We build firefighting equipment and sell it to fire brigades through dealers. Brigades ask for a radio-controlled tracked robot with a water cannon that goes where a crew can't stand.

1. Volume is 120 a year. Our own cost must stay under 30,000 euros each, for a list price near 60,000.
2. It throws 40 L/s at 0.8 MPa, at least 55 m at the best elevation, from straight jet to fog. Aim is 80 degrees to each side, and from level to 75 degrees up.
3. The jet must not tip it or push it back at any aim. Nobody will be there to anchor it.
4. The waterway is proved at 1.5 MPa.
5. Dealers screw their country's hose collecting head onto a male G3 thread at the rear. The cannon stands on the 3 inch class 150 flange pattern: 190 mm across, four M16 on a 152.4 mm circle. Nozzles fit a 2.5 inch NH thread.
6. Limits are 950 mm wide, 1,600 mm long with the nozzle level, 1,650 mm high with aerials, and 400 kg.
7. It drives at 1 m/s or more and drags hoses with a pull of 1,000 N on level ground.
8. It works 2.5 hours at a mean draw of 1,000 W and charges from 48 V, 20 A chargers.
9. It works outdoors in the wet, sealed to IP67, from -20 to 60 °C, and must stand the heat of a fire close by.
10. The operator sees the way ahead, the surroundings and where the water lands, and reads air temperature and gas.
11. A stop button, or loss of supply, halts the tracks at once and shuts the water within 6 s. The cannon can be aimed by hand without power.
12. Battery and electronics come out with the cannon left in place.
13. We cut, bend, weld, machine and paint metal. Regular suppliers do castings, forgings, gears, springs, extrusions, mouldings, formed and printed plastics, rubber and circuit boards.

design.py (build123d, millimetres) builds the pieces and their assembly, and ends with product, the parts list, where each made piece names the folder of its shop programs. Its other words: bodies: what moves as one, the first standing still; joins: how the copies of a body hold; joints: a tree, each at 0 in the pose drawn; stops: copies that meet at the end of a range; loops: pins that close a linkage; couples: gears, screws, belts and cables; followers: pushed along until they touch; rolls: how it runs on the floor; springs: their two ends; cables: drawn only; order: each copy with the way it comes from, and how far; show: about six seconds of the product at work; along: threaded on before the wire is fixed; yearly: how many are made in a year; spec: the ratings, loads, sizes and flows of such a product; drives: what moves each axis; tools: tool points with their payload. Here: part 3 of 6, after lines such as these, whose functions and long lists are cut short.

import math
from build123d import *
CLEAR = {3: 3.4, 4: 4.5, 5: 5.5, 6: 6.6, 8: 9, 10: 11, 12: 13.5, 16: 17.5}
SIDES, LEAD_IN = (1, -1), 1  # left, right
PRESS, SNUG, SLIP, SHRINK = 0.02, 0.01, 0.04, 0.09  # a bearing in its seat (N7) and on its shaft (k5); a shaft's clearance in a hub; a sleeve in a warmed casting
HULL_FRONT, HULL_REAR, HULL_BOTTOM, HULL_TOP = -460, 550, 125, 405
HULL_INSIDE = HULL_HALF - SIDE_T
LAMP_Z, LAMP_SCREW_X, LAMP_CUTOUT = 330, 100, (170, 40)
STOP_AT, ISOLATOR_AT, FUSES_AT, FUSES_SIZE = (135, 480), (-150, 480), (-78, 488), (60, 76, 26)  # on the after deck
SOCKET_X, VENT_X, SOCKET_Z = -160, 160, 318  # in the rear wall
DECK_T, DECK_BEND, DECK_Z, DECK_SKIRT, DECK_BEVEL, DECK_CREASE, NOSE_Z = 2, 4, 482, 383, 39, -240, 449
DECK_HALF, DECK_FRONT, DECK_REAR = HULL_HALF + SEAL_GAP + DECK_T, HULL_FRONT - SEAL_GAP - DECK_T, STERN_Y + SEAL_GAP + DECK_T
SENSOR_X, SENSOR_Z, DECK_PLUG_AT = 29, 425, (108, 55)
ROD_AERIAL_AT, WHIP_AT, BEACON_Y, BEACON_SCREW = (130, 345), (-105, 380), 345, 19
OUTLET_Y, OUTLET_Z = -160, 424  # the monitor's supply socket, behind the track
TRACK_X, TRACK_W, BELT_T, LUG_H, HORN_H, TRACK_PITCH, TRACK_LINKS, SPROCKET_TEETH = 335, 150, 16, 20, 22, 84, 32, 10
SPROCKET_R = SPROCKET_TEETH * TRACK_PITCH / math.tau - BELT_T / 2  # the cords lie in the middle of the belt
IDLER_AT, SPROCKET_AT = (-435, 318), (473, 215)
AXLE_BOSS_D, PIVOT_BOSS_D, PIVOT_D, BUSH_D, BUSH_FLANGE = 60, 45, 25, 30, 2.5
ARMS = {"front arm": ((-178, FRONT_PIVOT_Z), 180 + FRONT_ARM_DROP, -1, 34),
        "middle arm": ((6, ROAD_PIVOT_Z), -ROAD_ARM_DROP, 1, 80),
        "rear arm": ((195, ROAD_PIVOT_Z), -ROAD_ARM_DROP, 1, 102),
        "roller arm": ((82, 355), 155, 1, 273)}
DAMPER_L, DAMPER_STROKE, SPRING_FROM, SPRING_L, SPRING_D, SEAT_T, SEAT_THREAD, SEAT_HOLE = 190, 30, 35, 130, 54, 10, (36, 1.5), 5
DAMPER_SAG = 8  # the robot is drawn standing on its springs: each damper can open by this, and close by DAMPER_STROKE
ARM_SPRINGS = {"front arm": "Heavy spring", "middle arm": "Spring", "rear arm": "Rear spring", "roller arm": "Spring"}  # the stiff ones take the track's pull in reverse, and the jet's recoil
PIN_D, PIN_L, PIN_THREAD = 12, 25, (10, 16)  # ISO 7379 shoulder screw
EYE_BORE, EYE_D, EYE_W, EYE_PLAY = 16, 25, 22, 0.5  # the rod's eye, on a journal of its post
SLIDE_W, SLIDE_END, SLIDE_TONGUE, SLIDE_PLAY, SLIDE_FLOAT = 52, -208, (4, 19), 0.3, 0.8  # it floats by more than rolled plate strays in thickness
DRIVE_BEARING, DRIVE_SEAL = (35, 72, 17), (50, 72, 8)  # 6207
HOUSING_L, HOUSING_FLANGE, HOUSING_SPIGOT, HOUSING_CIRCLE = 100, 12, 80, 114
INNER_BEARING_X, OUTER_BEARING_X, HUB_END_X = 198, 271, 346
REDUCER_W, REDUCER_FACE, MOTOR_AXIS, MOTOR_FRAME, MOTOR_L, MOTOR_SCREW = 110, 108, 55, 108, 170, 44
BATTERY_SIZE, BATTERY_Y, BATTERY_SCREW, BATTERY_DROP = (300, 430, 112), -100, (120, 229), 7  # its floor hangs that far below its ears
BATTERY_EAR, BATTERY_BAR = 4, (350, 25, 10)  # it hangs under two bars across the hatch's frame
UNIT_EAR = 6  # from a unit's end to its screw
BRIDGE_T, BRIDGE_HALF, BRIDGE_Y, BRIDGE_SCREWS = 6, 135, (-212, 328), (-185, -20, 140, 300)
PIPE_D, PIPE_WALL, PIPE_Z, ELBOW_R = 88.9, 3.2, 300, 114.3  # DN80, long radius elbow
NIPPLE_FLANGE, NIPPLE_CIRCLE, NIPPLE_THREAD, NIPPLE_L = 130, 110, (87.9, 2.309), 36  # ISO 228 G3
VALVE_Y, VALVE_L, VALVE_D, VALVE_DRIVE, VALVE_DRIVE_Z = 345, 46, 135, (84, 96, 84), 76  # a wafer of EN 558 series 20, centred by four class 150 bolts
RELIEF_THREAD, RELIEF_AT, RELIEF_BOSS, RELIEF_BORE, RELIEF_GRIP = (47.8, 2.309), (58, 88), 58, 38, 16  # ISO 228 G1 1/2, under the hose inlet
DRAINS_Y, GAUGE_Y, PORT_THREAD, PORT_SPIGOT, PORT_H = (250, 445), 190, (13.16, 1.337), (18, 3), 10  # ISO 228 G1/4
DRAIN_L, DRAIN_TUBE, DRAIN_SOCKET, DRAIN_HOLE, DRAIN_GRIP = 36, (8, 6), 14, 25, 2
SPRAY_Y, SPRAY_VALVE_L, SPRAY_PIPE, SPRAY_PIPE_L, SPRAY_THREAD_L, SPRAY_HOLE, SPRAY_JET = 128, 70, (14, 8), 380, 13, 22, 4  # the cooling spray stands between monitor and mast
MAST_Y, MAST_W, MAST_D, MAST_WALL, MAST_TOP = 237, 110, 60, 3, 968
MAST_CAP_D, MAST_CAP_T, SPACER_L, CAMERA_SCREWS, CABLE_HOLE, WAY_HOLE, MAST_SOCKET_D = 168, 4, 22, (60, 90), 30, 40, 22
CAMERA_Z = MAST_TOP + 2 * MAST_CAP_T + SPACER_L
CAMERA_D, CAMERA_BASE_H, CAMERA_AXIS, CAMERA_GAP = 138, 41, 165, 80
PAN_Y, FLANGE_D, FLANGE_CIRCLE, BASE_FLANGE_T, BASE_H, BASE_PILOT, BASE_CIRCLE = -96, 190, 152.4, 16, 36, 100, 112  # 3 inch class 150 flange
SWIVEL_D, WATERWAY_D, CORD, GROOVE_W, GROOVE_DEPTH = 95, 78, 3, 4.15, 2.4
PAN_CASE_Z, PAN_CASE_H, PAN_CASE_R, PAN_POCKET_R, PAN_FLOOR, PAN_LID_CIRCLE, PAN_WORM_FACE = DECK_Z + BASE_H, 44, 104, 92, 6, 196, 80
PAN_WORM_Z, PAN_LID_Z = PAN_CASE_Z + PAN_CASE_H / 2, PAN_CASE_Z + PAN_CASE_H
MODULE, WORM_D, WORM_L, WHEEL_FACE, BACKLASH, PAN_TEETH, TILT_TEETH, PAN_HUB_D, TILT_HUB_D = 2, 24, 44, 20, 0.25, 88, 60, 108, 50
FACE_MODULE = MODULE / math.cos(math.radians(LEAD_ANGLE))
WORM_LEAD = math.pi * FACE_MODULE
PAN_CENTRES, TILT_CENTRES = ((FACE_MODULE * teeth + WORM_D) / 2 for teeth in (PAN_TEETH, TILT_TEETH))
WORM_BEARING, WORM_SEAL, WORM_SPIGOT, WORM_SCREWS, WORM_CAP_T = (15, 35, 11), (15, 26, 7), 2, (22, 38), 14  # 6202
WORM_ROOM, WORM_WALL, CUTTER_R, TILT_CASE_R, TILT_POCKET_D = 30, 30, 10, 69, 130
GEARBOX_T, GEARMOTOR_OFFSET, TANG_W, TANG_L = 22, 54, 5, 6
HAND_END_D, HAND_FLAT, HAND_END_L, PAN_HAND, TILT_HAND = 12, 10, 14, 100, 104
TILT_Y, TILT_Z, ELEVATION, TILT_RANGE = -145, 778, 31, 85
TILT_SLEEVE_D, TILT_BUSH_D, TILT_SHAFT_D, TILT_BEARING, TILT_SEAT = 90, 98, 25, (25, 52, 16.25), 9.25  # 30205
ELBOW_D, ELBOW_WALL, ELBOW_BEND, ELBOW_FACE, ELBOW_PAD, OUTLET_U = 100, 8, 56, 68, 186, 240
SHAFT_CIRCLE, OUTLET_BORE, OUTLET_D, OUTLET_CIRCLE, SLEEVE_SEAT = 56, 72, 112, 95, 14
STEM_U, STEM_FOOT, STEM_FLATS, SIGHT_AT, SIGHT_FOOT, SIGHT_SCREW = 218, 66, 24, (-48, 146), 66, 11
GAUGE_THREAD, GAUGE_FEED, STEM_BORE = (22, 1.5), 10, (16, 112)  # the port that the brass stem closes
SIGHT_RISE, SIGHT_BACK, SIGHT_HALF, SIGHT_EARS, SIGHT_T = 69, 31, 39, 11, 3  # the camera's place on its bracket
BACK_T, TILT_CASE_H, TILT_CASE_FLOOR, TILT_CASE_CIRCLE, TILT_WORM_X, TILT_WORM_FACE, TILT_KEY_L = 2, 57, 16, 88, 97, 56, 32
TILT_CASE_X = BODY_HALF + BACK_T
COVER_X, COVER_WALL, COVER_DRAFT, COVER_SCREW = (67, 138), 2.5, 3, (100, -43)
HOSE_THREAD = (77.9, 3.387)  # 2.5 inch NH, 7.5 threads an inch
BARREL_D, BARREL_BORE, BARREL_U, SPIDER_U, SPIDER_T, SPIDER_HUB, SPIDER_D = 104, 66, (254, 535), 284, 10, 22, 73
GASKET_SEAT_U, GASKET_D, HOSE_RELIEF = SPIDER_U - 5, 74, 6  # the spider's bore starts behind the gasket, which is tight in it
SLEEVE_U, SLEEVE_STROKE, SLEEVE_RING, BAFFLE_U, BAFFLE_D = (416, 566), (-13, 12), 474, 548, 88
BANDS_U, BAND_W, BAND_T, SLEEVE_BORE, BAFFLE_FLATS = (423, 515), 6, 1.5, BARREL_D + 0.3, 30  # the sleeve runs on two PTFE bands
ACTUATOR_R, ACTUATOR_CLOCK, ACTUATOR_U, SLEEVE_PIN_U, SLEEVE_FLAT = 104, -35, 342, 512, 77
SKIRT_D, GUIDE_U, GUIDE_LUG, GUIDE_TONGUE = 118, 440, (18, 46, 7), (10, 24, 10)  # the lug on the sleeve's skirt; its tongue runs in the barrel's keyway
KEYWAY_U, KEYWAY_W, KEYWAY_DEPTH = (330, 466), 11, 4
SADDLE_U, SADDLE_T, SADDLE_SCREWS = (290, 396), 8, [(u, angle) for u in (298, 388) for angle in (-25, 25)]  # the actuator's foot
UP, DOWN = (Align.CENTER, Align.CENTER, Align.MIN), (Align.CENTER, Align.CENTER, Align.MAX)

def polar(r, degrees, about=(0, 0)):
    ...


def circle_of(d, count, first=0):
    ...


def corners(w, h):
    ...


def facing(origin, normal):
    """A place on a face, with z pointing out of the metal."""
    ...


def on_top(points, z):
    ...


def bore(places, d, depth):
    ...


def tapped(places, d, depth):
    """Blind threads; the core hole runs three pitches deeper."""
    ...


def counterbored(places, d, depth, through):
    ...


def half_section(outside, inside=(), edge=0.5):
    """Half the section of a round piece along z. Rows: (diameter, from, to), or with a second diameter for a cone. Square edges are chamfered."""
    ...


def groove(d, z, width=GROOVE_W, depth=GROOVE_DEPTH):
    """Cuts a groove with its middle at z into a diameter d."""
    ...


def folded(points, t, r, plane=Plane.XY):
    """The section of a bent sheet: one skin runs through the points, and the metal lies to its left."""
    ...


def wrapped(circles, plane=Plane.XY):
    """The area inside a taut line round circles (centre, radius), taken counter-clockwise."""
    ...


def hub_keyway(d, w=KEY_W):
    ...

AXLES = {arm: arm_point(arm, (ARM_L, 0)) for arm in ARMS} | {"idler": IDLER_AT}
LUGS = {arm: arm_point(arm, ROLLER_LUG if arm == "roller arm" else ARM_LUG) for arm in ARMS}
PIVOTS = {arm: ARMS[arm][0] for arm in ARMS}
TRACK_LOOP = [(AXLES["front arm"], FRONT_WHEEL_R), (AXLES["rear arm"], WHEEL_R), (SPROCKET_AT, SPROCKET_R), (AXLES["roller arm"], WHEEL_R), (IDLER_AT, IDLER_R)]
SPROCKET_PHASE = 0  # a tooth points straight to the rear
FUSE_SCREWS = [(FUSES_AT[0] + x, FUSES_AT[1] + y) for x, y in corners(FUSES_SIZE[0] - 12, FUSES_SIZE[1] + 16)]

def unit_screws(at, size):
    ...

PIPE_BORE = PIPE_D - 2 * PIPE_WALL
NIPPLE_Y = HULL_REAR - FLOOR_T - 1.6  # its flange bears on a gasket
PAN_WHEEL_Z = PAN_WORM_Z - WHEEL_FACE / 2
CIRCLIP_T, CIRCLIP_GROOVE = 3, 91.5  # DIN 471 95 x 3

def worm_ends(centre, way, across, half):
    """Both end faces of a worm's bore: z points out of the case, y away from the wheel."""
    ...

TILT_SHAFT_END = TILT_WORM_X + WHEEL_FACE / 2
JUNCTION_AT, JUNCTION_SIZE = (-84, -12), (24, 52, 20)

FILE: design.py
def make_sight_bracket():
    half, front, rear = [(SIGHT_HALF, SIGHT_RISE + 7), (SIGHT_HALF, 0)], -12, SIGHT_BACK + 22
    with BuildPart() as bracket:
        extrude(folded([(-x, z) for x, z in half] + half[::-1], SIGHT_T, SIGHT_T, Plane.XZ.offset(-front)), rear - front, dir=(0, 1, 0))
        with BuildSketch(Plane.YZ):
            Polygon((front, 32), (SIGHT_BACK - 20, SIGHT_RISE + 7), (front, SIGHT_RISE + 7), align=None)
        extrude(amount=SIGHT_HALF, both=True, mode=Mode.SUBTRACT)
        bore(on_top([(side * SIGHT_SCREW, 0) for side in SIDES], SIGHT_T), CLEAR[5], SIGHT_T)
        bore([facing((side * SIGHT_HALF, SIGHT_BACK + y * SIGHT_EARS, SIGHT_RISE), (side, 0, 0)) for side in SIDES for y in SIDES], CLEAR[4], SIGHT_T)
    return bracket.part


def make_brass_stem():  # closes the port where a test gauge reads the nozzle's pressure; its thread is sealed with PTFE tape
    d, pitch = GAUGE_THREAD
    with BuildPart() as stem:
        revolve(half_section([(d, -12, 0), (26, 0, 122), (38, 122, 127)], edge=1), Axis.Z)
        bore([facing((0, 0, -12), (0, 0, -1))], STEM_BORE[0], STEM_BORE[1] + 12)
        groove(d, -1.325, 2.65, 1.1)
        with Locations(*[(side * (STEM_FLATS / 2 + 3), 0, 0) for side in SIDES]):  # flats for a spanner
            Box(6, 26, 14, align=UP, mode=Mode.SUBTRACT)
    return stem.part


# ---------------------------------------------------------------- Nozzle; z runs along the jet
ADAPTER_RING, ADAPTER_END, BARREL_R = OUTLET_U - 6, SPIDER_U - 2.5, BARREL_D / 2 - 0.1
BAFFLE_BACK, BAFFLE_RIM, STEM_THREAD, SPACER_D = BAFFLE_U - 28, BAFFLE_U - 10.8, 12, 24


def make_outlet_adapter():
    with BuildPart() as adapter:
        revolve(half_section([(OUTLET_BORE - 0.1, OUTLET_U - 12, OUTLET_U), (OUTLET_D, OUTLET_U, BARREL_U[0]), (HOSE_THREAD[0], BARREL_U[0], ADAPTER_END - 4), (72, ADAPTER_END - 4, ADAPTER_END)],
                             [(60, OUTLET_U - 12, ADAPTER_END)], 1), Axis.Z)
        groove(OUTLET_BORE, ADAPTER_RING)
        groove(HOSE_THREAD[0], BARREL_U[0] + 3, 6, 2.4)
        counterbored(on_top(circle_of(OUTLET_CIRCLE, 6), BARREL_U[0]), 6, 7, BARREL_U[0] - OUTLET_U)
    return adapter.part


def make_nozzle_gasket():  # squeezed against the spider, it seals on the adapter's end and in the barrel's bore
    with BuildPart() as gasket:
        revolve(half_section([(GASKET_D, 0, 3)], [(61, 0, 3)], 0), Axis.Z)
    return gasket.part


def saddle_screws(rise):
    return [facing((*polar(BARREL_R + rise, angle), u), (*polar(1, angle), 0)) for u, angle in SADDLE_SCREWS]


def make_nozzle_barrel():  # the actuator lies on its +x side
    start, end = BARREL_U
    with BuildPart() as barrel:
        outside = [(OUTLET_D - 4, start, start + 30), (2 * BARREL_R, start + 30, end)]
        inside = [(HOSE_THREAD[0], start, GASKET_SEAT_U), (SPIDER_D + 0.3, GASKET_SEAT_U, SPIDER_U + SPIDER_T), (BARREL_BORE, SPIDER_U + SPIDER_T, end - 12), (BARREL_BORE, end - 12, end, BARREL_BORE + 28)]
        revolve(half_section(outside, inside, 1), Axis.Z)
        revolve(half_section([(HOSE_THREAD[0] + 1, GASKET_SEAT_U - HOSE_RELIEF, GASKET_SEAT_U)], edge=0), Axis.Z, mode=Mode.SUBTRACT)
        groove(BARREL_D, SLEEVE_RING)
        tapped(saddle_screws(0), 6, 10)
        with BuildSketch(Plane.ZX.offset(BARREL_R - KEYWAY_DEPTH)):
            with Locations((sum(KEYWAY_U) / 2, 0)):
                SlotOverall(KEYWAY_U[1] - KEYWAY_U[0], KEYWAY_W)
        extrude(amount=KEYWAY_DEPTH + 1, mode=Mode.SUBTRACT)
    return barrel.part


def spider_windows():
    with BuildSketch() as windows:
        Circle(SPIDER_D / 2 - 6)
        Circle(11, mode=Mode.SUBTRACT)
        with PolarLocations(0, 3):
            Rectangle(SPIDER_D, 6, align=(Align.MIN, Align.CENTER), mode=Mode.SUBTRACT)
        fillet(windows.vertices(), 5.5)
    return windows.sketch


def spider_section():
    return half_section([(SPIDER_D, 0, SPIDER_T), (BARREL_BORE - 1, SPIDER_T, SPIDER_HUB, 22)])


def make_nozzle_spider():  # its arms deepen toward the hub, for the baffle's pull of 5 kN
    with BuildPart() as spider:
        revolve(spider_section(), Axis.Z)
        extrude(spider_windows(), SPIDER_HUB, mode=Mode.SUBTRACT)
        bore([Pos(0, 0, SPIDER_HUB)], STEM_THREAD, SPIDER_HUB)
    return spider.part


def make_baffle_stem():
    shoulder = SPIDER_U + SPIDER_HUB
    with BuildPart() as stem:
        revolve(half_section([(STEM_THREAD, SPIDER_U, shoulder), (16, shoulder, BAFFLE_BACK), (STEM_THREAD, BAFFLE_BACK, BAFFLE_BACK + 22)], edge=1), Axis.Z)
        for z in (shoulder - 1.5, BAFFLE_BACK + 1.5):
            groove(STEM_THREAD, z, 3, 1.3)
    return stem.part


def make_baffle():
    """The ring gap narrows from 1440 to 1020 mm2 at the rim: 40 L/s at 0.8 MPa, in a cone of nearly 120 degrees."""
    with BuildPart() as baffle:
        revolve(half_section([(24, BAFFLE_BACK, BAFFLE_RIM, BAFFLE_D), (BAFFLE_D, BAFFLE_RIM, BAFFLE_U - 2), (BAFFLE_D - 10, BAFFLE_U - 2, BAFFLE_U), (36, BAFFLE_U, BAFFLE_U + 20)], edge=1), Axis.Z)
        tapped([facing((0, 0, BAFFLE_BACK), (0, 0, -1))], STEM_THREAD, 26)
        bore([Pos(0, 0, BAFFLE_U + 20)], 12, 4)
        with Locations((0, 0, BAFFLE_U + 2)):  # four flats for a spanner
            with PolarLocations(BAFFLE_FLATS / 2, 4):
                Box(10, 36, 18, align=(Align.MIN, Align.CENTER, Align.MIN), mode=Mode.SUBTRACT)
    return baffle.part


SLEEVE_TOP = facing((0, 79, SLEEVE_PIN_U), (0, 1, 0))


def make_pattern_sleeve():  # the actuator's pin is on its +x side
    start, end = SLEEVE_U
    with BuildPart() as sleeve:
        outside = [(SKIRT_D, start, end - 100), (SKIRT_D, end - 100, end - 92, 152), (152, end - 92, end - 64), (158, end - 64, end)]
        inside = [(SLEEVE_BORE, start, end - 44), (124, end - 44, end - 14), (124, end - 14, end, 151)]
        revolve(half_section(outside, inside, 1.5), Axis.Z)
        for u in BANDS_U:
            revolve(half_section([(2 * (BARREL_R + BAND_T) + 0.1, u - BAND_W / 2, u + BAND_W / 2)], edge=0), Axis.Z, mode=Mode.SUBTRACT)
        relief, past = SLEEVE_BORE + 1.2, GUIDE_U + GUIDE_TONGUE[1] / 2 + 1  # the O-ring passes the lug's slot untouched, and a ramp leads it on
        revolve(half_section([(relief, BANDS_U[0], past), (relief, past, past + 3, SLEEVE_BORE)], edge=0), Axis.Z, mode=Mode.SUBTRACT)
        tapped([SLEEVE_TOP], 5, 10)
        with BuildSketch(Plane.ZX):
            with Locations((GUIDE_U, 0)):
                SlotOverall(GUIDE_TONGUE[1], GUIDE_TONGUE[0])
        extrude(amount=SKIRT_D, mode=Mode.SUBTRACT)
        pin = facing((79, 0, SLEEVE_PIN_U), (1, 0, 0))
        bore([pin], SPACER_D + 2, 79 - SLEEVE_FLAT)
        tapped([pin * Pos(0, 0, SLEEVE_FLAT - 79)], 8, 14)
    return sleeve.part


def make_guide_lug():  # pressed into the sleeve, which it keeps from turning
    (w, length, h), (tongue_w, tongue_l, tongue_h) = GUIDE_LUG, GUIDE_TONGUE
    with BuildPart() as lug:
        with BuildSketch():
            RectangleRounded(length, w, 4)
        extrude(amount=h)
        chamfer(lug.edges().group_by(Axis.Z)[-1], 2)
        with BuildSketch():
            SlotOverall(tongue_l, tongue_w + PRESS)
        extrude(amount=-tongue_h)
        chamfer(lug.edges().group_by(Axis.Z)[0], 0.5)
    return lug.part


def make_guide_band():
    return round_part([(2 * (BARREL_R + BAND_T) + 0.1, 0.1 - BAND_W / 2, BAND_W / 2 - 0.1)], [(2 * BARREL_R + 0.1, 0.1 - BAND_W / 2, BAND_W / 2 - 0.1)], 0)


def make_sleeve_spacer():
    length = ACTUATOR_R - 10 - SLEEVE_FLAT
    with BuildPart() as spacer:
        revolve(half_section([(SPACER_D, 0, length)], [(CLEAR[8], 0, length)]), Axis.Z)
    return spacer.part


# ---------------------------------------------------------------- Bought parts
def round_part(outside, inside=(), edge=0.3):
    with BuildPart() as part:
        revolve(half_section(outside, inside, edge), Axis.Z)
    return part.part


def hexagon(across, height, z=0, mode=Mode.ADD):
    with BuildPart(mode=Mode.PRIVATE) as prism:
        with BuildSketch(Plane.XY.offset(z)):
            RegularPolygon(across / 2, 6, major_radius=False)
        extrude(amount=height)
    add(prism.part, mode=mode)


def cap_screw(d, length):  # ISO 4762
    head, key = {3: (5.5, 2.5), 4: (7, 3), 5: (8.5, 4), 6: (10, 5), 8: (13, 6), 10: (16, 8), 16: (24, 14)}[d]
    with BuildPart() as screw:
        revolve(half_section([(d, -length, 0), (head, 0, d)], edge=0.3), Axis.Z)
        hexagon(key, d, 0.45 * d, Mode.SUBTRACT)
    return screw.part


def button_screw(d, length):  # ISO 7380
    head, height, key = {3: (5.7, 1.65, 2), 4: (7.6, 2.2, 2.5), 5: (9.5, 2.75, 3), 6: (10.5, 3.3, 4), 8: (14, 4.4, 5), 10: (17.5, 5.5, 6)}[d]
    with BuildPart() as screw:
        with BuildSketch(Plane.XZ):
            with BuildLine():
                Polyline((0.3 * head, height), (0, height), (0, -length), (d / 2 - 0.4, -length), (d / 2, 0.4 - length), (d / 2, 0), (head / 2, 0), (head / 2, 0.15 * height))
                RadiusArc((head / 2, 0.15 * height), (0.3 * head, height), -0.6 * head)
            make_face()
        revolve(axis=Axis.Z)
        hexagon(key, height, 0.4 * height, Mode.SUBTRACT)
    return screw.part


def make_hatch_screw():  # ISO 10642 M6 x 16
    with BuildPart() as screw:
        revolve(half_section([(6, -16, -3.7), (6, -3.7, 0, 13.4)]), Axis.Z)
        hexagon(4, 3, -3, Mode.SUBTRACT)
    return screw.part


def make_jack_lock_screw():  # ISO 4026 M6 x 12
    with BuildPart() as screw:
        revolve(half_section([(6, -12, 0)], edge=0.6), Axis.Z)
        hexagon(3, 4, -4, Mode.SUBTRACT)
    return screw.part


def shoulder_screw(d, length, thread):  # ISO 7379
    head, height, key = {8: (13, 5.5, 4), 12: (18, 9, 6)}[d]
    with BuildPart() as screw:
        revolve(half_section([(thread[0], -length - thread[1], -length), (d - 0.03, -length, 0), (head, 0, height)]), Axis.Z)
        hexagon(key, height, 0.45 * height, Mode.SUBTRACT)
    return screw.part


def nut(d, across, height):
    with BuildPart() as part:
        hexagon(across, height)
        bore([Pos(0, 0, height)], d, height)
    return part.part


def ring(d, outside, height):
    return round_part([(outside, 0, height)], [(d, 0, height)], 0)


def inner_ring(d, outside, width):
    return round_part([(d + 0.32 * (outside - d), 0, width)], [(d, 0, width)], 0.5)


def outer_ring(d, outside, width):
    return round_part([(outside, 0, width)], [(d + 0.32 * (outside - d) + 0.1, 0, width)], 0.5)


def make_taper_cup():
    _, outside, _ = TILT_BEARING
    return round_part([(outside, 0, 13)], [(41, 0, 13, 47.4)], 0.6)


def make_taper_cone():
    d, _, width = TILT_BEARING
    return round_part([(41.5, 1.25, 13, 47.3), (36, 13, width)], [(d, 1.25, width)], 0.5)


def o_ring(d):
    with BuildPart() as part:
        Torus((d + CORD) / 2, CORD / 2)
    return part.part


def shaft_seal(d, outside, width):
    return round_part([(outside, 0, width)], [(outside - 4, 0, 1.5), (d + 3, 1.5, width / 2, d - 0.4), (d - 0.4, width / 2, width, d + 3)], 0)


def make_case_cap():
    return round_part([(TILT_POCKET_D + 0.4, -12, 0)], [(TILT_POCKET_D - 4, -12, -1.5), (0, -1.5, 0)], 0.6)


def parallel_key(w, h, length):
    with BuildPart() as key:
        with BuildSketch(Plane.YZ):
            SlotOverall(length, w, rotation=90)
        extrude(amount=h)
    return key.part


def make_circlip():
    with BuildPart() as clip:
        with BuildSketch():
            with Locations((-1.5, 0)):
                Circle(CIRCLIP_GROOVE / 2 + 7)
            Circle(CIRCLIP_GROOVE / 2, mode=Mode.SUBTRACT)
            Rectangle(60, 8, align=(Align.MIN, Align.CENTER), mode=Mode.SUBTRACT)
        extrude(amount=CIRCLIP_T)
    return clip.part


def make_pivot_bush():
    return round_part([(BUSH_D, -16, 0), (38, 0, BUSH_FLANGE)], [(PIVOT_D, -16, BUSH_FLANGE)])


def make_track():
    """z is the robot's x. Tread blocks outside, windows for the sprocket between them, two rows of guide horns inside."""
    def block(across, along, base, top, height, sipes=0):
        with BuildPart(mode=Mode.PRIVATE) as lug:
            for rise, length, taper in ((-math.copysign(4, height), base, 0), (height, top, 8)):
                with BuildSketch(Plane.XZ.offset(-rise)):
                    with Locations((along, sum(across) / 2)):
                        Rectangle(length, abs(across[1] - across[0]) - taper)
            loft(ruled=True)
            for k in range(sipes):
                with Locations((along, height, sum(across) / 2 + 8 * (k - (sipes - 1) / 2))):
                    Box(base, 16, 2, mode=Mode.SUBTRACT)
        return lug.part

    half = TRACK_W / 2
    with BuildPart() as row:  # y points outward from the pitch line
        for side in SIDES:
            with Locations((0, BELT_T / 2)):
                add(block((side * 40, side * (half - 0.5)), 0, 56, 10, LUG_H))
                add(block((side * 13, side * 47), 16, 46, 12, LUG_H - 2, 2))
            with Locations((0, -BELT_T / 2)):
                add(block((side * 13, side * 26), 0, 36, 12, -HORN_H))
        with Locations((0, BELT_T / 2)):
            add(block((-16, 16), 0, 32, 16, LUG_H / 2))
    line = wrapped([(at, r + BELT_T / 2) for at, r in TRACK_LOOP]).face().outer_wire()
    start = line.param_at_point(polar(SPROCKET_R + BELT_T / 2, SPROCKET_PHASE, SPROCKET_AT))

    def stations(shift):
        spots = [(start + (k + shift) / TRACK_LINKS) % 1 for k in range(TRACK_LINKS)]
        ways = [line.tangent_at(t) * -math.copysign(1, line.tangent_at(start).Y) for t in spots]
        return [Pos(line.position_at(t)) * Rot(0, 0, math.degrees(math.atan2(way.Y, way.X))) for t, way in zip(spots, ways)]

    with BuildPart() as track:
        extrude(wrapped([(at, r + BELT_T) for at, r in TRACK_LOOP]), half, both=True)
        extrude(wrapped(TRACK_LOOP), half, both=True, mode=Mode.SUBTRACT)
        with Locations(*stations(0.5)):
            add(row.part)
        with Locations(*stations(0)):
            Box(46, BELT_T + 8, 22, mode=Mode.SUBTRACT)
            with Locations(*[(0, 0, side * half) for side in SIDES]):  # a notch in each edge, from link to link
                Box(2, BELT_T + 8, 3, mode=Mode.SUBTRACT)
    return track.part


DAMPER_CHEEK, DAMPER_TUBE = 9.4, 128
SPRING_SPIGOT = 4  # at each seat, to centre the spring between the wheel's halves
SEAT_Z = SPRING_FROM + SPRING_L


def make_damper_body():
    gap = PIN_L - DAMPER_CHEEK
    with BuildPart() as body:
        with BuildSketch(Plane.YZ):
            Circle(12)
            Rectangle(24, SPRING_FROM - 4, align=(Align.CENTER, Align.MIN))
        extrude(amount=gap / 2 + DAMPER_CHEEK, both=True)
        with Locations((0, 0, SPRING_FROM - 6)):
            Box(gap, 30, 60, align=DOWN, mode=Mode.SUBTRACT)
        top = DAMPER_TUBE - 8
        revolve(half_section([(SPRING_D - 6, SPRING_FROM - 5, SPRING_FROM - 2, SPRING_D), (SPRING_D, SPRING_FROM - 2, SPRING_FROM), (SEAT_THREAD[0], SPRING_FROM, SPRING_FROM + SPRING_SPIGOT), (31, SPRING_FROM + SPRING_SPIGOT, DAMPER_TUBE)], [(0, SPRING_FROM - 5, top - 10 - DAMPER_SAG - DAMPER_STROKE), (25, top - 10 - DAMPER_SAG - DAMPER_STROKE, top), (12.1, top, DAMPER_TUBE)]), Axis.Z)
        bore([facing((PIN_L, 0, 0), (1, 0, 0))], PIN_D, PIN_L)
        bore([facing((0, 0, 0), (1, 0, 0))], PIN_THREAD[0], PIN_L)
    return body.part


def make_damper_rod():
    top = DAMPER_TUBE - 8 - DAMPER_SAG
    with BuildPart() as rod:
        revolve(half_section([(24.9, top - 10, top), (12, top, SEAT_Z - SPRING_SPIGOT), (SEAT_THREAD[0], SEAT_Z - SPRING_SPIGOT, SEAT_Z + SEAT_T), (17, SEAT_Z + SEAT_T, DAMPER_L - EYE_BORE / 2 - 0.5)]), Axis.Z)
        with Locations(Pos(0, 0, DAMPER_L) * Rot(0, 90, 0)):
            add(round_part([(EYE_D, -EYE_W / 2, EYE_W / 2)], [(EYE_BORE, -EYE_W / 2, EYE_W / 2)], 0.5))
    return rod.part


MOTOR_PLACE = Pos(0, -REDUCER_FACE, HULL_INSIDE - MOTOR_AXIS) * Rot(90, 0, 0)
REDUCER_HOLES = on_top(circle_of(HOUSING_CIRCLE, 6, 30), HULL_INSIDE) + [MOTOR_PLACE * p for p in on_top(corners(2 * MOTOR_SCREW, 2 * MOTOR_SCREW), 0)]


def make_reducer_case():
    with BuildPart() as case:
        with BuildSketch(Plane.XY.offset(HULL_INSIDE)):
            Circle(66)
            Rectangle(MOTOR_FRAME, REDUCER_FACE, align=(Align.CENTER, Align.MAX))
        extrude(amount=1 - REDUCER_W)
        bore([Pos(0, 0, HULL_INSIDE)], 52.1, REDUCER_W)
        bore([MOTOR_PLACE], 35.1, REDUCER_FACE)
        bore([MOTOR_PLACE], 70, 4)
        bore([MOTOR_PLACE * Pos(0, 0, -43.95)], 44.1, 12.1)
        bore(REDUCER_HOLES, 8, 18)
    return case.part

def make_reducer_output():
    start = HULL_INSIDE - REDUCER_W
    with BuildPart() as sleeve:
        revolve(half_section([(52, start, HULL_INSIDE), (45, HULL_INSIDE, INNER_BEARING_X)], [(DRIVE_BEARING[0], start, INNER_BEARING_X)]), Axis.Z)
        hub_keyway(DRIVE_BEARING[0])
    return sleeve.part


def make_reducer_input():
    with BuildPart() as pinion:
        revolve(half_section([(35, 26.5 - REDUCER_FACE, -56), (44, -56, -44), (35, -44, -5)], [(0, 26.5 - REDUCER_FACE, -42), (19, -42, -5)]), Axis.Z)
        with Locations((6, 0, -5)):
            Box(12.6, 6, 37, align=DOWN, mode=Mode.SUBTRACT)
    return pinion.part


BRAKE_D, BRAKE_L, ENCODER_L = 102, 44, 20


def make_motor_stator():
    with BuildPart() as stator:
        with BuildSketch():
            RectangleRounded(MOTOR_FRAME, MOTOR_FRAME, 6)
        extrude(amount=12)
        revolve(half_section([(70, -3, 0), (102, 0, MOTOR_L)], edge=0.5), Axis.Z)
        revolve(half_section([(19.1, -3, 25), (61, 25, MOTOR_L - 25), (19.1, MOTOR_L - 25, MOTOR_L)], edge=0), Axis.Z, mode=Mode.SUBTRACT)
        bore(on_top(corners(2 * MOTOR_SCREW, 2 * MOTOR_SCREW), 12), CLEAR[8], 12)
        with Locations((0, -56, 110)):  # terminal box
            Box(44, 20, 50)
    return stator.part


def make_motor_rotor():
    with BuildPart() as rotor:
        revolve(half_section([(19, -40, 25.2), (60, 25.2, MOTOR_L - 25.2), (19, MOTOR_L - 25.2, MOTOR_L + BRAKE_L + 10)]), Axis.Z)
        with Locations((9, 0, -22)):
            Box(6, 6, 28)
    return rotor.part


def make_motor_brake():
    return round_part([(BRAKE_D, 0, BRAKE_L)], [(19.4, 0, BRAKE_L)], 1)


def make_motor_encoder():
    return round_part([(58, 0, ENCODER_L)], [(19.4, 0, 12), (0, 12, ENCODER_L)], 1)


BATTERY_POLES = [(x, BATTERY_SIZE[1] / 2 - 22) for x in (-105, -135)]


def make_battery():
    w, length, h = BATTERY_SIZE
    with BuildPart() as battery:
        with BuildSketch(Plane.XY.offset(-BATTERY_DROP)):
            RectangleRounded(w, length, 8)
        extrude(amount=h)
        Box(2 * BATTERY_SCREW[0] + 30, 2 * BATTERY_SCREW[1] + 20, BATTERY_EAR, align=UP)
        bore(on_top(corners(2 * BATTERY_SCREW[0], 2 * BATTERY_SCREW[1]), BATTERY_EAR), CLEAR[8] + 1, BATTERY_EAR)
        with Locations(*on_top(BATTERY_POLES, h - BATTERY_DROP)):
            Cylinder(9, 10, align=UP)
    return battery.part


def make_fuse_holder():  # flange, body under the deck, and a gasketed lid on two thumb catches
    w, length, depth = FUSES_SIZE
    with BuildPart() as holder:
        for spare, start, height in (((0, 0), 0, -depth), ((12, 28), 0, 3), ((4, 4), 3, 7)):
            with BuildSketch(Plane.XY.offset(start)):
                RectangleRounded(w + spare[0], length + spare[1], 5)
            extrude(amount=height)
        fillet(holder.edges().group_by(Axis.Z)[-1], 2)
        with Locations(*[(side * (w / 2 + 3), 0, 4) for side in SIDES]):
            Box(4, 20, 4, align=UP)
        bore(on_top([(x - FUSES_AT[0], y - FUSES_AT[1]) for x, y in FUSE_SCREWS], 3), CLEAR[4], 3)
    return holder.part


def boxed_unit(size):
    """A potted unit with a screw ear at each end and a row of terminals on top."""
    w, length, h = size
    with BuildPart() as unit:
        with BuildSketch():
            RectangleRounded(w, length, 3)
        extrude(amount=h - 6)
        Box(24, length + 4 * UNIT_EAR, 3, align=UP)
        bore(on_top(unit_screws((0, 0), size), 3), 5, 3)
        Box(w - 8, 14, h, align=UP)
    return unit.part


def make_pipe_elbow():
    with BuildPart() as elbow:
        with BuildSketch():
            with Locations((0, -ELBOW_R)):
                Circle(PIPE_D / 2)
                Circle(PIPE_BORE / 2, mode=Mode.SUBTRACT)
        revolve(axis=Axis.X, revolution_arc=90)
    return elbow.part


VALVE_STEM, VALVE_DISC_T = 14, 10


def make_water_valve():
    """The water runs along y, and the actuator lies toward +z. The seat wraps round both faces and seals on the flanges."""
    with BuildPart() as valve:
        with Locations(Rot(90, 0, 0)):
            add(round_part([(112, -VALVE_L / 2, -16), (VALVE_D, -16, 16), (112, 16, VALVE_L / 2)], edge=1))
        Cylinder(15, VALVE_DRIVE_Z, align=UP)
        with BuildSketch(Plane.XY.offset(VALVE_DRIVE_Z)):
            RectangleRounded(*VALVE_DRIVE[:2], 12)
        extrude(amount=VALVE_DRIVE[2])
        Cylinder(PIPE_BORE / 2, VALVE_L, rotation=(90, 0, 0), mode=Mode.SUBTRACT)
        Cylinder(VALVE_STEM / 2 + 0.03, VALVE_D - 15.9, mode=Mode.SUBTRACT)
    return valve.part


def make_valve_disc():  # drawn open
    with BuildPart() as disc:
        Sphere(PIPE_BORE / 2 - 0.02, rotation=(0, 90, 0))
        Box(VALVE_DISC_T, VALVE_D, VALVE_D, mode=Mode.INTERSECT)
        Cylinder(VALVE_STEM / 2, VALVE_D - 16)
    return disc.part


def port_fitting(outside, inside=()):
    """Screws into a G1/4 port by its hexagon."""
    with BuildPart() as fitting:
        revolve(half_section([(PORT_THREAD[0], -PORT_H, 0), *outside], inside), Axis.Z)
        hexagon(19, 8)
    return fitting.part


def make_drain_valve():
    return port_fitting([(18, 0, DRAIN_L - 8), (14, DRAIN_L - 8, DRAIN_L)], [(0, -PORT_H, DRAIN_L - DRAIN_SOCKET), (DRAIN_TUBE[0], DRAIN_L - DRAIN_SOCKET, DRAIN_L)])


def make_pressure_sensor():
    return port_fitting([(18, 0, 42), (12, 42, 56)])


SPRAY_PLUG = (0, -28, 36)


def make_spray_valve():  # drawn open
    with BuildPart() as valve:
        add(port_fitting([(18, 0, 12), (38, 12, SPRAY_VALVE_L - 12), (22, SPRAY_VALVE_L - 12, SPRAY_VALVE_L)],
                         [(SPRAY_PIPE[1], -PORT_H, SPRAY_VALVE_L - SPRAY_THREAD_L), (PORT_THREAD[0], SPRAY_VALVE_L - SPRAY_THREAD_L, SPRAY_VALVE_L)]))
        with Locations(SPRAY_PLUG):
            Box(16, 12, 16, align=(Align.CENTER, Align.MIN, Align.CENTER))
    return valve.part


def make_spray_head():
    """Its jet breaks on a toothed, dished deflector, and falls as rain all round; both cameras' windows stay above it."""
    with BuildPart() as head:
        revolve(half_section([(18, 0, 16), (18, 16, 20, 10)]), Axis.Z)
        hexagon(19, 10)
        with Locations(*[(side * 7, 0, 16) for side in SIDES]):
            Box(3, 2, 20, align=UP)
        revolve(half_section([(34, 31, 37, 16)], [(30, 31, 35, 12), (0, 35, 37)], 0), Axis.Z)
        with Locations((0, 0, 30)):
            with PolarLocations(14, 12, 15):
                Box(8, 1.5, 8, align=UP, mode=Mode.SUBTRACT)
        bore([facing((0, 0, 0), (0, 0, -1))], PORT_THREAD[0], SPRAY_THREAD_L)
        bore([Pos(0, 0, 20)], SPRAY_JET, 20)
    return head.part


def make_relief_valve():  # drawn shut; it spills toward +y
    with BuildPart() as valve:
        revolve(half_section([(RELIEF_THREAD[0], -RELIEF_GRIP, 0), (54, 0, 56), (40, 56, 84), (18, 84, 92)], [(RELIEF_BORE, -RELIEF_GRIP, 8), (0, 8, 92)], 1), Axis.Z)
        hexagon(55, 10)
        bore([facing((0, 27, 33), (0, 1, 0))], RELIEF_BORE, 42)
    return valve.part


def make_mast_socket():
    return round_part([(MAST_SOCKET_D, -BRIDGE_T - 14, 0), (28, 0, 3), (23, 3, 15)], edge=0.5)


def make_mast_plug():
    return round_part([(27, 5, 26), (22, 26, 50), (22, 50, 62, 12)], [(23, 5, 15), (0, 15, 62)], 0.5)


INLET_FROM, INLET_X, INLET_END = 22, 58, 178
RELIEF_PORT = facing((0, *RELIEF_AT), (0, 1, 0))


def make_hose_inlet():
    """Two-way collecting head: a G3 swivel, and two DN65 Storz couplings with their claws."""
    def breeches(wall):
        with BuildPart() as form:
            with BuildSketch(Plane.XY.offset(NIPPLE_L + 14)):
                SlotCenterToCenter(1, 75 + 2 * wall)
            with BuildSketch(Plane.XY.offset(112)):
                SlotCenterToCenter(2 * INLET_X, 68 + 2 * wall)
            loft()
            if wall:
                extrude(form.faces().sort_by(Axis.Z)[-1], wall + 1)
        return form.part

    outside, room = breeches(5), breeches(0)
    with BuildPart() as inlet:
        add(outside)
        revolve(half_section([(106, INLET_FROM, 58)], edge=1), Axis.Z)
        coupling = round_part([(76, 116, 146), (104, 146, INLET_END - 10)], edge=1)
        with Locations(*[(side * INLET_X, 0, 0) for side in SIDES]):
            add(coupling)
            with Locations(*[(0, side * 44, INLET_END - 10) for side in SIDES]):
                Box(24, 8, 10, align=UP)
        with Locations(RELIEF_PORT):
            Cylinder(RELIEF_BOSS / 2, 30, align=DOWN)
        add(room, mode=Mode.SUBTRACT)
        bore([RELIEF_PORT], RELIEF_THREAD[0], RELIEF_AT[0])
        bore([Pos(0, 0, NIPPLE_L + 14 + 2.4)], NIPPLE_THREAD[0], NIPPLE_L)
        bore(on_top([(side * INLET_X, 0) for side in SIDES], INLET_END - 10), 62, INLET_END - 120)
    return inlet.part


LED_PITCH = 26


def lamp_ring(spare=0):
    with BuildSketch() as ring_:
        RectangleRounded(*(v + 8 + 2 * spare for v in LAMP_CUTOUT), 10)
        RectangleRounded(*(v + 2 - 2 * spare for v in LAMP_CUTOUT), 7, mode=Mode.SUBTRACT)
    return ring_.sketch


def make_lamp_gasket():
    with BuildPart() as gasket:
        extrude(lamp_ring(), 1.9)
    return gasket.part


def make_lamp_bar():
    with BuildPart() as lamp:
        with BuildSketch() as bezel:
            with BuildLine():
                Polyline((-112, 22), (-112, -22), (112, -22), (112, 22))
                ThreePointArc((112, 22), (0, 32), (-112, 22))
            make_face()
            mirror(about=Plane.XZ)
            fillet(bezel.vertices(), 6)
        extrude(amount=8)
        with BuildSketch():
            RectangleRounded(LAMP_CUTOUT[0] - 2, LAMP_CUTOUT[1] - 2, 6)
        extrude(amount=-34)
        for z, depth, lip in ((8, 1, 2), (7, 6, 0)):
            with BuildSketch(Plane.XY.offset(z)):
                RectangleRounded(6 * LED_PITCH + 8 - lip, 38 - lip, 4)
            extrude(amount=-depth, mode=Mode.SUBTRACT)
        bore(on_top([(side * LAMP_SCREW_X, 0) for side in SIDES], 8), CLEAR[4], 8)
        extrude(lamp_ring(0.2), 1.5, mode=Mode.SUBTRACT)
    return lamp.part


def make_lamp_optic():
    with BuildPart() as optic:
        with BuildSketch(Plane.XY.offset(1)):
            RectangleRounded(6 * LED_PITCH + 8, 38, 4)
        extrude(amount=6)
        with Locations((0, 0, 2)):
            with GridLocations(LED_PITCH, 0, 6, 1):
                Cone(5, 12.5, 5, align=UP, mode=Mode.SUBTRACT)
                Cylinder(2.5, 2, align=UP)
    return optic.part


def make_nose_sensor():
    return round_part([(24, -42, 0), (37, 0, 4)], [(0, -42, 2), (27, 2, 4)], 0.8)


def make_nose_window():
    return round_part([(27, 2, 3.6)], edge=0)


def make_stop_button():
    return round_part([(22, -42, 0), (30, 0, 10), (18, 10, 18), (40, 18, 26), (40, 26, 31, 26)], edge=0.8)


def make_isolator():
    with BuildPart() as switch:
        revolve(half_section([(22, -46, 0), (44, 0, 6), (20, 6, 12)], edge=0.8), Axis.Z)
        with Locations((0, 0, 10)):
            Box(10, 46, 10, align=UP)
    return switch.part


def make_charge_socket():
    return round_part([(24, -26, 0), (34, 0, 4), (30, 4, 20)], edge=0.8)


def make_vent():
    with BuildPart() as vent:
        revolve(half_section([(12, -8, 0), (16, 0, 8)], [(6, -8, 5), (0, 5, 8)]), Axis.Z)
        hexagon(17, 3.5)
    return vent.part


def make_gland():
    with BuildPart() as gland:
        revolve(half_section([(16, -8, 0), (15.2, 0, 5.5), (21.2, 5.5, 20), (21.2, 20, 25, 15.2)], edge=0), Axis.Z)
        hexagon(19, 3.5)
        bore([Pos(0, 0, 25)], 8, 33)
    return gland.part


def make_deck_socket():
    with BuildPart() as socket:
        revolve(half_section([(16, -10, 0), (22, 0, 6), (18, 6, 27)], edge=0.8), Axis.Z)
        with Locations(Pos(0, 0, 18) * Rot(0, -90, 0)):
            Cone(8, 6, 30, align=UP)
    return socket.part


def make_rod_aerial():
    return round_part([(16, -16, 0), (22, 0, 4), (17, 4, 14), (21, 14, 30), (16, 30, 36), (26, 36, 112), (21, 112, 592), (26, 592, 615)], edge=0.8)


def make_whip_aerial():
    return round_part([(16, -16, 0), (26, 0, 8), (22, 8, 40, 12), (12, 40, 110), (4, 110, 965, 3), (5, 965, 985)], edge=0.5)


BEACON_AXIS = Pos(0, 0, 33) * Rot(0, 90, 0)


def make_beacon():
    with BuildPart() as beacon:
        Box(30, 2 * BEACON_SCREW + 12, 10, align=UP)
        with Locations(BEACON_AXIS):
            add(round_part([(52, -30, 52)], edge=2))
        bore([facing((0, side * BEACON_SCREW, 0), (0, 0, -1)) for side in SIDES], 5, 9)
    return beacon.part


def make_beacon_lens():
    with BuildPart() as lens:
        Cylinder(25, 28, align=DOWN)
        fillet(lens.edges().group_by(Axis.Z)[0], 13)
    return lens.part


def make_air_probe():
    return round_part([(12, -14, 0), (18, 0, 4), (12, 4, 10)], edge=0.8)


def make_gas_sensor():
    with BuildPart() as sensor:
        revolve(half_section([(12, -14, 0), (22, 0, 20)], edge=1), Axis.Z)
        hexagon(24, 7)
    return sensor.part


def make_camera_base():
    with BuildPart() as base:
        revolve(half_section([(CAMERA_D, 0, CAMERA_BASE_H), (60, CAMERA_BASE_H, CAMERA_BASE_H + 14), (70, CAMERA_BASE_H + 14, CAMERA_BASE_H + 20)], edge=1), Axis.Z)
        bore([facing((x, y, 0), (0, 0, -1)) for x, y in corners(*CAMERA_SCREWS)], 6, 13)
    return base.part


CAMERA_R = CAMERA_D / 2 - 2


def make_camera_fork():
    start = CAMERA_BASE_H + 0.6
    with BuildPart() as fork:
        with BuildSketch(Plane.XZ):
            with BuildLine():
                Polyline((0, CAMERA_AXIS + CAMERA_R), (0, start + 20), (36, start + 20), (36, start + 13.3), (30.05, start + 13.3), (30.05, start), (CAMERA_D / 2, start), (CAMERA_D / 2, start + 18), (CAMERA_R, start + 22), (CAMERA_R, CAMERA_AXIS))
                RadiusArc((CAMERA_R, CAMERA_AXIS), (0, CAMERA_AXIS + CAMERA_R), -CAMERA_R)
            make_face()
        revolve(axis=Axis.Z)
        with BuildSketch(Plane.XZ):
            with Locations((0, CAMERA_AXIS - CAMERA_R - 1)):
                RectangleRounded(CAMERA_GAP, 200, 32, align=(Align.CENTER, Align.MIN))
        extrude(amount=CAMERA_D, both=True, mode=Mode.SUBTRACT)
        with Locations(Pos(0, 0, CAMERA_AXIS) * Rot(0, 90, 0)):
            Cylinder(12.05, CAMERA_GAP + 20, mode=Mode.SUBTRACT)
        for side in SIDES:  # seams and screws of the side covers
            bore([facing(Vector(*polar(CAMERA_R + 1, 90 - side * (90 + lean)), CAMERA_AXIS + z), polar(1, 90 - side * (90 + lean)) + (0,)) for lean in (-28, 28) for z in (8, -42)], 8, 4)
        with BuildPart(mode=Mode.SUBTRACT):
            revolve(half_section([(CAMERA_D, CAMERA_AXIS - 62, CAMERA_AXIS - 60.8)], [(2 * CAMERA_R - 2, CAMERA_AXIS - 62, CAMERA_AXIS - 60.8)], 0), Axis.Z)
            Box(CAMERA_GAP + 6, 200, 600, mode=Mode.SUBTRACT)
        for side in SIDES:  # the covers' arches
            with BuildSketch(Plane.YZ.offset(side * (CAMERA_GAP / 2 + 3))):
                with Locations((0, CAMERA_AXIS)):
                    arch = math.sqrt((CAMERA_R - 1.5) ** 2 - (CAMERA_GAP / 2 + 3) ** 2)
                    Rectangle(CAMERA_D, 123)
                    Circle(arch, mode=Mode.SUBTRACT)
                    Rectangle(2 * arch, CAMERA_D, align=(Align.CENTER, Align.MAX), mode=Mode.SUBTRACT)
            extrude(amount=side, mode=Mode.SUBTRACT)
    return fork.part


CAMERA_WINDOWS = [(Rot(90, 0, 0), 50, 59), (Rot(48, 0, 0), 22, 63)]  # direction, diameter, distance from the tilt axis


def make_camera_ball():
    with BuildPart() as ball:
        Sphere(CAMERA_R - 1, rotation=(0, 90, 0))
        Box(CAMERA_GAP - 2, 200, 200, mode=Mode.INTERSECT)
        Cylinder(12, CAMERA_GAP + 19.8, rotation=(0, 90, 0))
        for way, d, at in CAMERA_WINDOWS:
            bore([way * Pos(0, 0, CAMERA_R)], d, CAMERA_R - at + 2)
        bore([Rot(132, 0, 0) * Pos(0, 0, CAMERA_R)], 14, 3)  # light sensor
    return ball.part


def camera_window(k):
    _, d, at = CAMERA_WINDOWS[k]
    return round_part([(d, at - 2, at + 1)], edge=0)


def sight_screws(x):
    return [facing((side * x, 0, z * SIGHT_EARS), (side, 0, 0)) for side in SIDES for z in SIDES]


def make_sight_camera():  # z along the jet
    with BuildPart() as camera:
        revolve(half_section([(44, -54, -46), (62, -46, 22), (70, 22, 38)], [(0, -54, 32), (46, 32, 38)], 1.5), Axis.Z)
        Box(2 * (SIGHT_HALF - SIGHT_T), 18, 36)
        bore(sight_screws(SIGHT_HALF - SIGHT_T), 4, 10)
    return camera.part


def make_sight_window():
    return round_part([(46, 32, 35)], edge=0)


def gearmotor(d):
    """Flat gearbox with the motor and its encoder folded back beside the worm."""
    with BuildPart() as unit:
        with BuildSketch():
            with Locations((0, -26)):
                RectangleRounded(d + 1, GEARMOTOR_OFFSET + 29.5 + d / 2, 6, align=(Align.CENTER, Align.MIN))
        extrude(amount=GEARBOX_T)
        revolve(half_section([(WORM_BEARING[1] - 0.1, -WORM_SPIGOT, 0)], [(23, -WORM_SPIGOT, 0)], 0), Axis.Z)
        with Locations((0, GEARMOTOR_OFFSET)):
            add(round_part([(36, -95, -78), (d, -78, 0)], edge=1))
        bore([Rot(180, 0, 0)], 12.1, GEARBOX_T - 4)
        bore(on_top(corners(*WORM_SCREWS), GEARBOX_T), CLEAR[4], GEARBOX_T)
    return unit.part


def make_gearmotor_shaft():
    with BuildPart() as shaft:
        revolve(half_section([(12, -0.5, GEARBOX_T - 4.1)]), Axis.Z)
        with Locations((0, 0, -0.5)):
            Box(TANG_W, 10, TANG_L + 0.5, align=DOWN)
    return shaft.part


ACTUATOR_MOTOR = Pos(ACTUATOR_R, 0, ACTUATOR_U) * Rot(0, 0, -ACTUATOR_CLOCK) * Rot(-90, 0, 0)
PISTON_U, ACTUATOR_END = (398, 408), 440


def make_actuator_case():
    with BuildPart() as case:
        with Locations(ACTUATOR_MOTOR):
            add(round_part([(64, -30, 25), (74, 25, 30), (52, 30, 68), (62, 68, 96), (56, 96, 100), (60, 100, 122)], edge=1.5))
        with Locations((ACTUATOR_R, 0, 0)):
            add(round_part([(46, ACTUATOR_U, 384), (38, 384, ACTUATOR_END)], edge=1.5))
            low, high = (u + travel for u, travel in zip(PISTON_U, SLEEVE_STROKE))
            add(round_part([(30.1, low, high), (26.1, high, ACTUATOR_END)], edge=0), mode=Mode.SUBTRACT)
        with BuildSketch(Plane(origin=(0, 0, 0), x_dir=(*polar(1, -34), 0), z_dir=(*polar(1, -124), 0))):
            with Locations((BARREL_R, SADDLE_U[0])):
                Rectangle(SADDLE_T, SADDLE_U[1] - SADDLE_U[0], align=(Align.MIN, Align.MIN))
        revolve(axis=Axis.Z, revolution_arc=68)
        with Locations((BARREL_R + 3, 0, ACTUATOR_U + 8)):
            Box(32, 18, 62, align=(Align.MIN, Align.CENTER, Align.CENTER))
        bore(saddle_screws(SADDLE_T), CLEAR[6], SADDLE_T + 1)
        with Locations(*[ACTUATOR_MOTOR * facing((*polar(30, angle), 90), (*polar(1, angle), 0)) for angle in (-60, 60, 180)]):  # screws of the motor's cap
            add(round_part([(6, 0, 5)], edge=0.8))
        with Locations(*[ACTUATOR_MOTOR * Pos(x, y, 30) for x, y in circle_of(63, 4, 15)]):  # and of its flange
            add(round_part([(7, 0, 4)], edge=0.8))
    return case.part


def make_actuator_rod():
    with BuildPart() as rod:
        with Locations((ACTUATOR_R, 0, 0)):
            add(round_part([(30, *PISTON_U), (26, PISTON_U[1], SLEEVE_PIN_U + 14)], edge=0.5))
        with Locations(*[(ACTUATOR_R + side * 13, 0, SLEEVE_PIN_U + 2) for side in SIDES]):
            Box(6, 26, 28, mode=Mode.SUBTRACT)
        bore([facing((ACTUATOR_R + 10, 0, SLEEVE_PIN_U), (1, 0, 0))], 8.4, 20)
    return rod.part


def panel_plug(length):
    """An M12 panel socket with its moulded plug and boot."""
    return round_part([(12, -10, 0), (17, 0, 14), (20, 14, 0.45 * length), (20, 0.45 * length, length, 12)], edge=0.8)


def grommet(hole, cable_d, t):
    return round_part([(hole + 4, -2, 0), (hole, 0, t), (hole + 4, t, t + 2)], [(cable_d, -2, t + 2)], 0.5)


def make_grease_nipple():  # DIN 3405 A, flush
    with BuildPart() as nipple:
        revolve(half_section([(6, -6, 0)]), Axis.Z)
        hexagon(7, 3)
        with Locations((0, 0, 3)):
            Cone(0.8, 2.8, 1.2, align=DOWN, mode=Mode.SUBTRACT)
    return nipple.part


def make_neck_plug():  # DIN 908
    with BuildPart() as plug:
        revolve(half_section([(12, -12, 0), (17, 0, 3)]), Axis.Z)
        hexagon(6, 7, -4, Mode.SUBTRACT)
    return plug.part


def make_deck_plug():  # closes a spare cable entry
    with BuildPart() as plug:
        revolve(half_section([(12, -8, 0), (18, 0, 2)]), Axis.Z)
        hexagon(6, 6, -4, Mode.SUBTRACT)
    return plug.part


def make_box_button():
    return round_part([(16, -18, 0), (24, 0, 3), (15, 3, 6)], edge=0.8)


def make_box_light():
    return round_part([(6, -12, 0), (9, 0, 2)], edge=0.6)


def make_box_aerial():
    return round_part([(6, -8, 0), (9, 0, 4), (5, 4, 24)], edge=0.6)


# ---------------------------------------------------------------- Where every copy sits
def outward(side, x, at):
    """On that side of the robot, z pointing away from its middle."""
    return Pos(side * x, *at) * Rot(0, 90 * side, 0)


def flat(side, x, t=0):
    """For a plate of thickness t that is drawn in the side view, its inner face at x."""
    return Location(Plane.YZ.offset(x if side > 0 else -x - t))


def both(x, spots):
    return [outward(side, x, at) for side in SIDES for at in spots]


def lifted(places, z):
    return [p * Pos(0, 0, z) for p in places]


def within(places, inner):
    return [p * q for p in places for q in inner]


def arm_place(side, arm):
    pivot, way, hand, _ = ARMS[arm]
    return flat(side, TRACK_X) * Pos(*pivot) * Rot(0, 0, way) * Rot(0 if hand > 0 else 180, 0, 0)


def meshed(worm_place, wheel_place, teeth):
    """Turns a worm, whose x points at its wheel, until its groove takes the nearest tooth."""
    to_worm = (wheel_place.inverse() * worm_place).position
    angle = round(math.degrees(math.atan2(to_worm.Y, to_worm.X)) * teeth / 360) * 360 / teeth
    tooth = worm_place.inverse() * wheel_place * Pos(*polar(FACE_MODULE * teeth / 2, angle), WHEEL_FACE / 2)
    return worm_place * Rot(0, 0, -360 * tooth.position.Z / WORM_LEAD)


FLIP = Rot(180, 0, 0)
ENDS = [Location(), FLIP]
HUBS = both(TRACK_X, AXLES.values())
HALVES = within(HUBS, ENDS)
ARM_PIVOTS = both(TRACK_X, PIVOTS.values())
DAMPERS = [Location(Plane((side * TRACK_X, *LUGS[arm]), x_dir=(side, 0, 0), z_dir=(0, *polar(1, ARMS[arm][3])))) for side in SIDES for arm in ARMS]
ARM_PLACES = [arm_place(side, arm) for side in SIDES for arm in ARMS]
STRUT_SPRINGS = [ARM_SPRINGS[arm] for _ in SIDES for arm in ARMS]
IDLER_SPRINGS = [facing((side * TRACK_X, SLIDE_END, IDLER_AT[1]), (0, 1, 0)) for side in SIDES]
DRIVES = both(0, [SPROCKET_AT])
MOTORS = within(DRIVES, [MOTOR_PLACE])
BLOCKS = both(TRACK_X, [(0, IDLER_AT[1])])
ROAD_ARMS = [arm for arm in ARMS if arm != "roller arm"]
REAR_WALL = [facing((x, HULL_REAR, SOCKET_Z), (0, 1, 0)) for x in (SOCKET_X, VENT_X)]
NOSE = [facing((side * SENSOR_X, DECK_FRONT, SENSOR_Z), (0, -1, 0)) for side in SIDES]
LAMP = Pos(0, HULL_FRONT, LAMP_Z) * Rot(90, 0, 0)
NIPPLE = Pos(0, NIPPLE_Y, PIPE_Z) * Rot(-90, 0, 0)
DECK_SOCKET = Pos(DECK_HALF, OUTLET_Y, OUTLET_Z) * Rot(0, 90, 0)
MAST, PAN = Pos(0, MAST_Y, 0), Pos(0, PAN_Y, 0)
MAST_SOCKET, VALVE = Pos(0, MAST_Y, DECK_Z - DECK_T), Pos(0, VALVE_Y, PIPE_Z) * Rot(0, 180, 0)  # its actuator hangs over the hatch
VALVE_FACES = [Pos(0, VALVE_Y + way * VALVE_L / 2, PIPE_Z) * Rot(-90 * way, 0, 0) for way in (-1, 1)]
SPRAY_VALVE = Pos(0, SPRAY_Y, PIPE_Z + PIPE_D / 2 + PORT_H)
SPRAY_FOOT = SPRAY_VALVE * Pos(0, 0, SPRAY_VALVE_L - PORT_H)
SPRAY_HEAD = SPRAY_FOOT * Pos(0, 0, SPRAY_PIPE_L - PORT_H)
CAMERA = Pos(0, MAST_Y, CAMERA_Z)
CAMERA_BALL = CAMERA * Pos(0, 0, CAMERA_AXIS)
TILT = Pos(0, TILT_Y, TILT_Z) * Rot(-ELEVATION, 0, 0)
TILT_SHAFT, NOZZLE = TILT * Rot(0, 90, 0), TILT * Rot(90, 0, 0)
CLOCKED = NOZZLE * Rot(0, 0, ACTUATOR_CLOCK)
TILT_AXIS = outward(1, 0, (TILT_Y, TILT_Z))
TILT_CASE, COVER = (flat(1, x) * Pos(TILT_Y, TILT_Z) for x in (TILT_CASE_X, COVER_X[0]))
JUNCTION = TILT_CASE * Pos(*JUNCTION_AT)
WORM_WHEELS = [PAN * Pos(0, 0, PAN_WHEEL_Z), TILT_SHAFT * Pos(0, 0, TILT_SHAFT_END) * FLIP]
WORM_AXES = [((0, PAN_Y + PAN_CENTRES, PAN_WORM_Z), (1, 0, 0), PAN_WORM_FACE), ((TILT_WORM_X, TILT_Y + TILT_CENTRES, TILT_Z), (0, 0, 1), TILT_WORM_FACE)]
WORMS = [meshed(Location(Plane(at, x_dir=(0, -1, 0), z_dir=way)), place, teeth) for (at, way, _), place, teeth in zip(WORM_AXES, WORM_WHEELS, (PAN_TEETH, TILT_TEETH))]
CAP_ENDS, MOTOR_ENDS = zip(*[worm_ends(at, way, (0, 1, 0), face) for at, way, face in WORM_AXES])
WORM_BEARINGS = lifted([end for pair in zip(CAP_ENDS, MOTOR_ENDS) for end in pair], -WORM_SPIGOT - WORM_BEARING[2] - 0.1)
HANDS = [worm_place * Pos(0, 0, hand) for worm_place, hand in zip(WORMS, (PAN_HAND, TILT_HAND))]
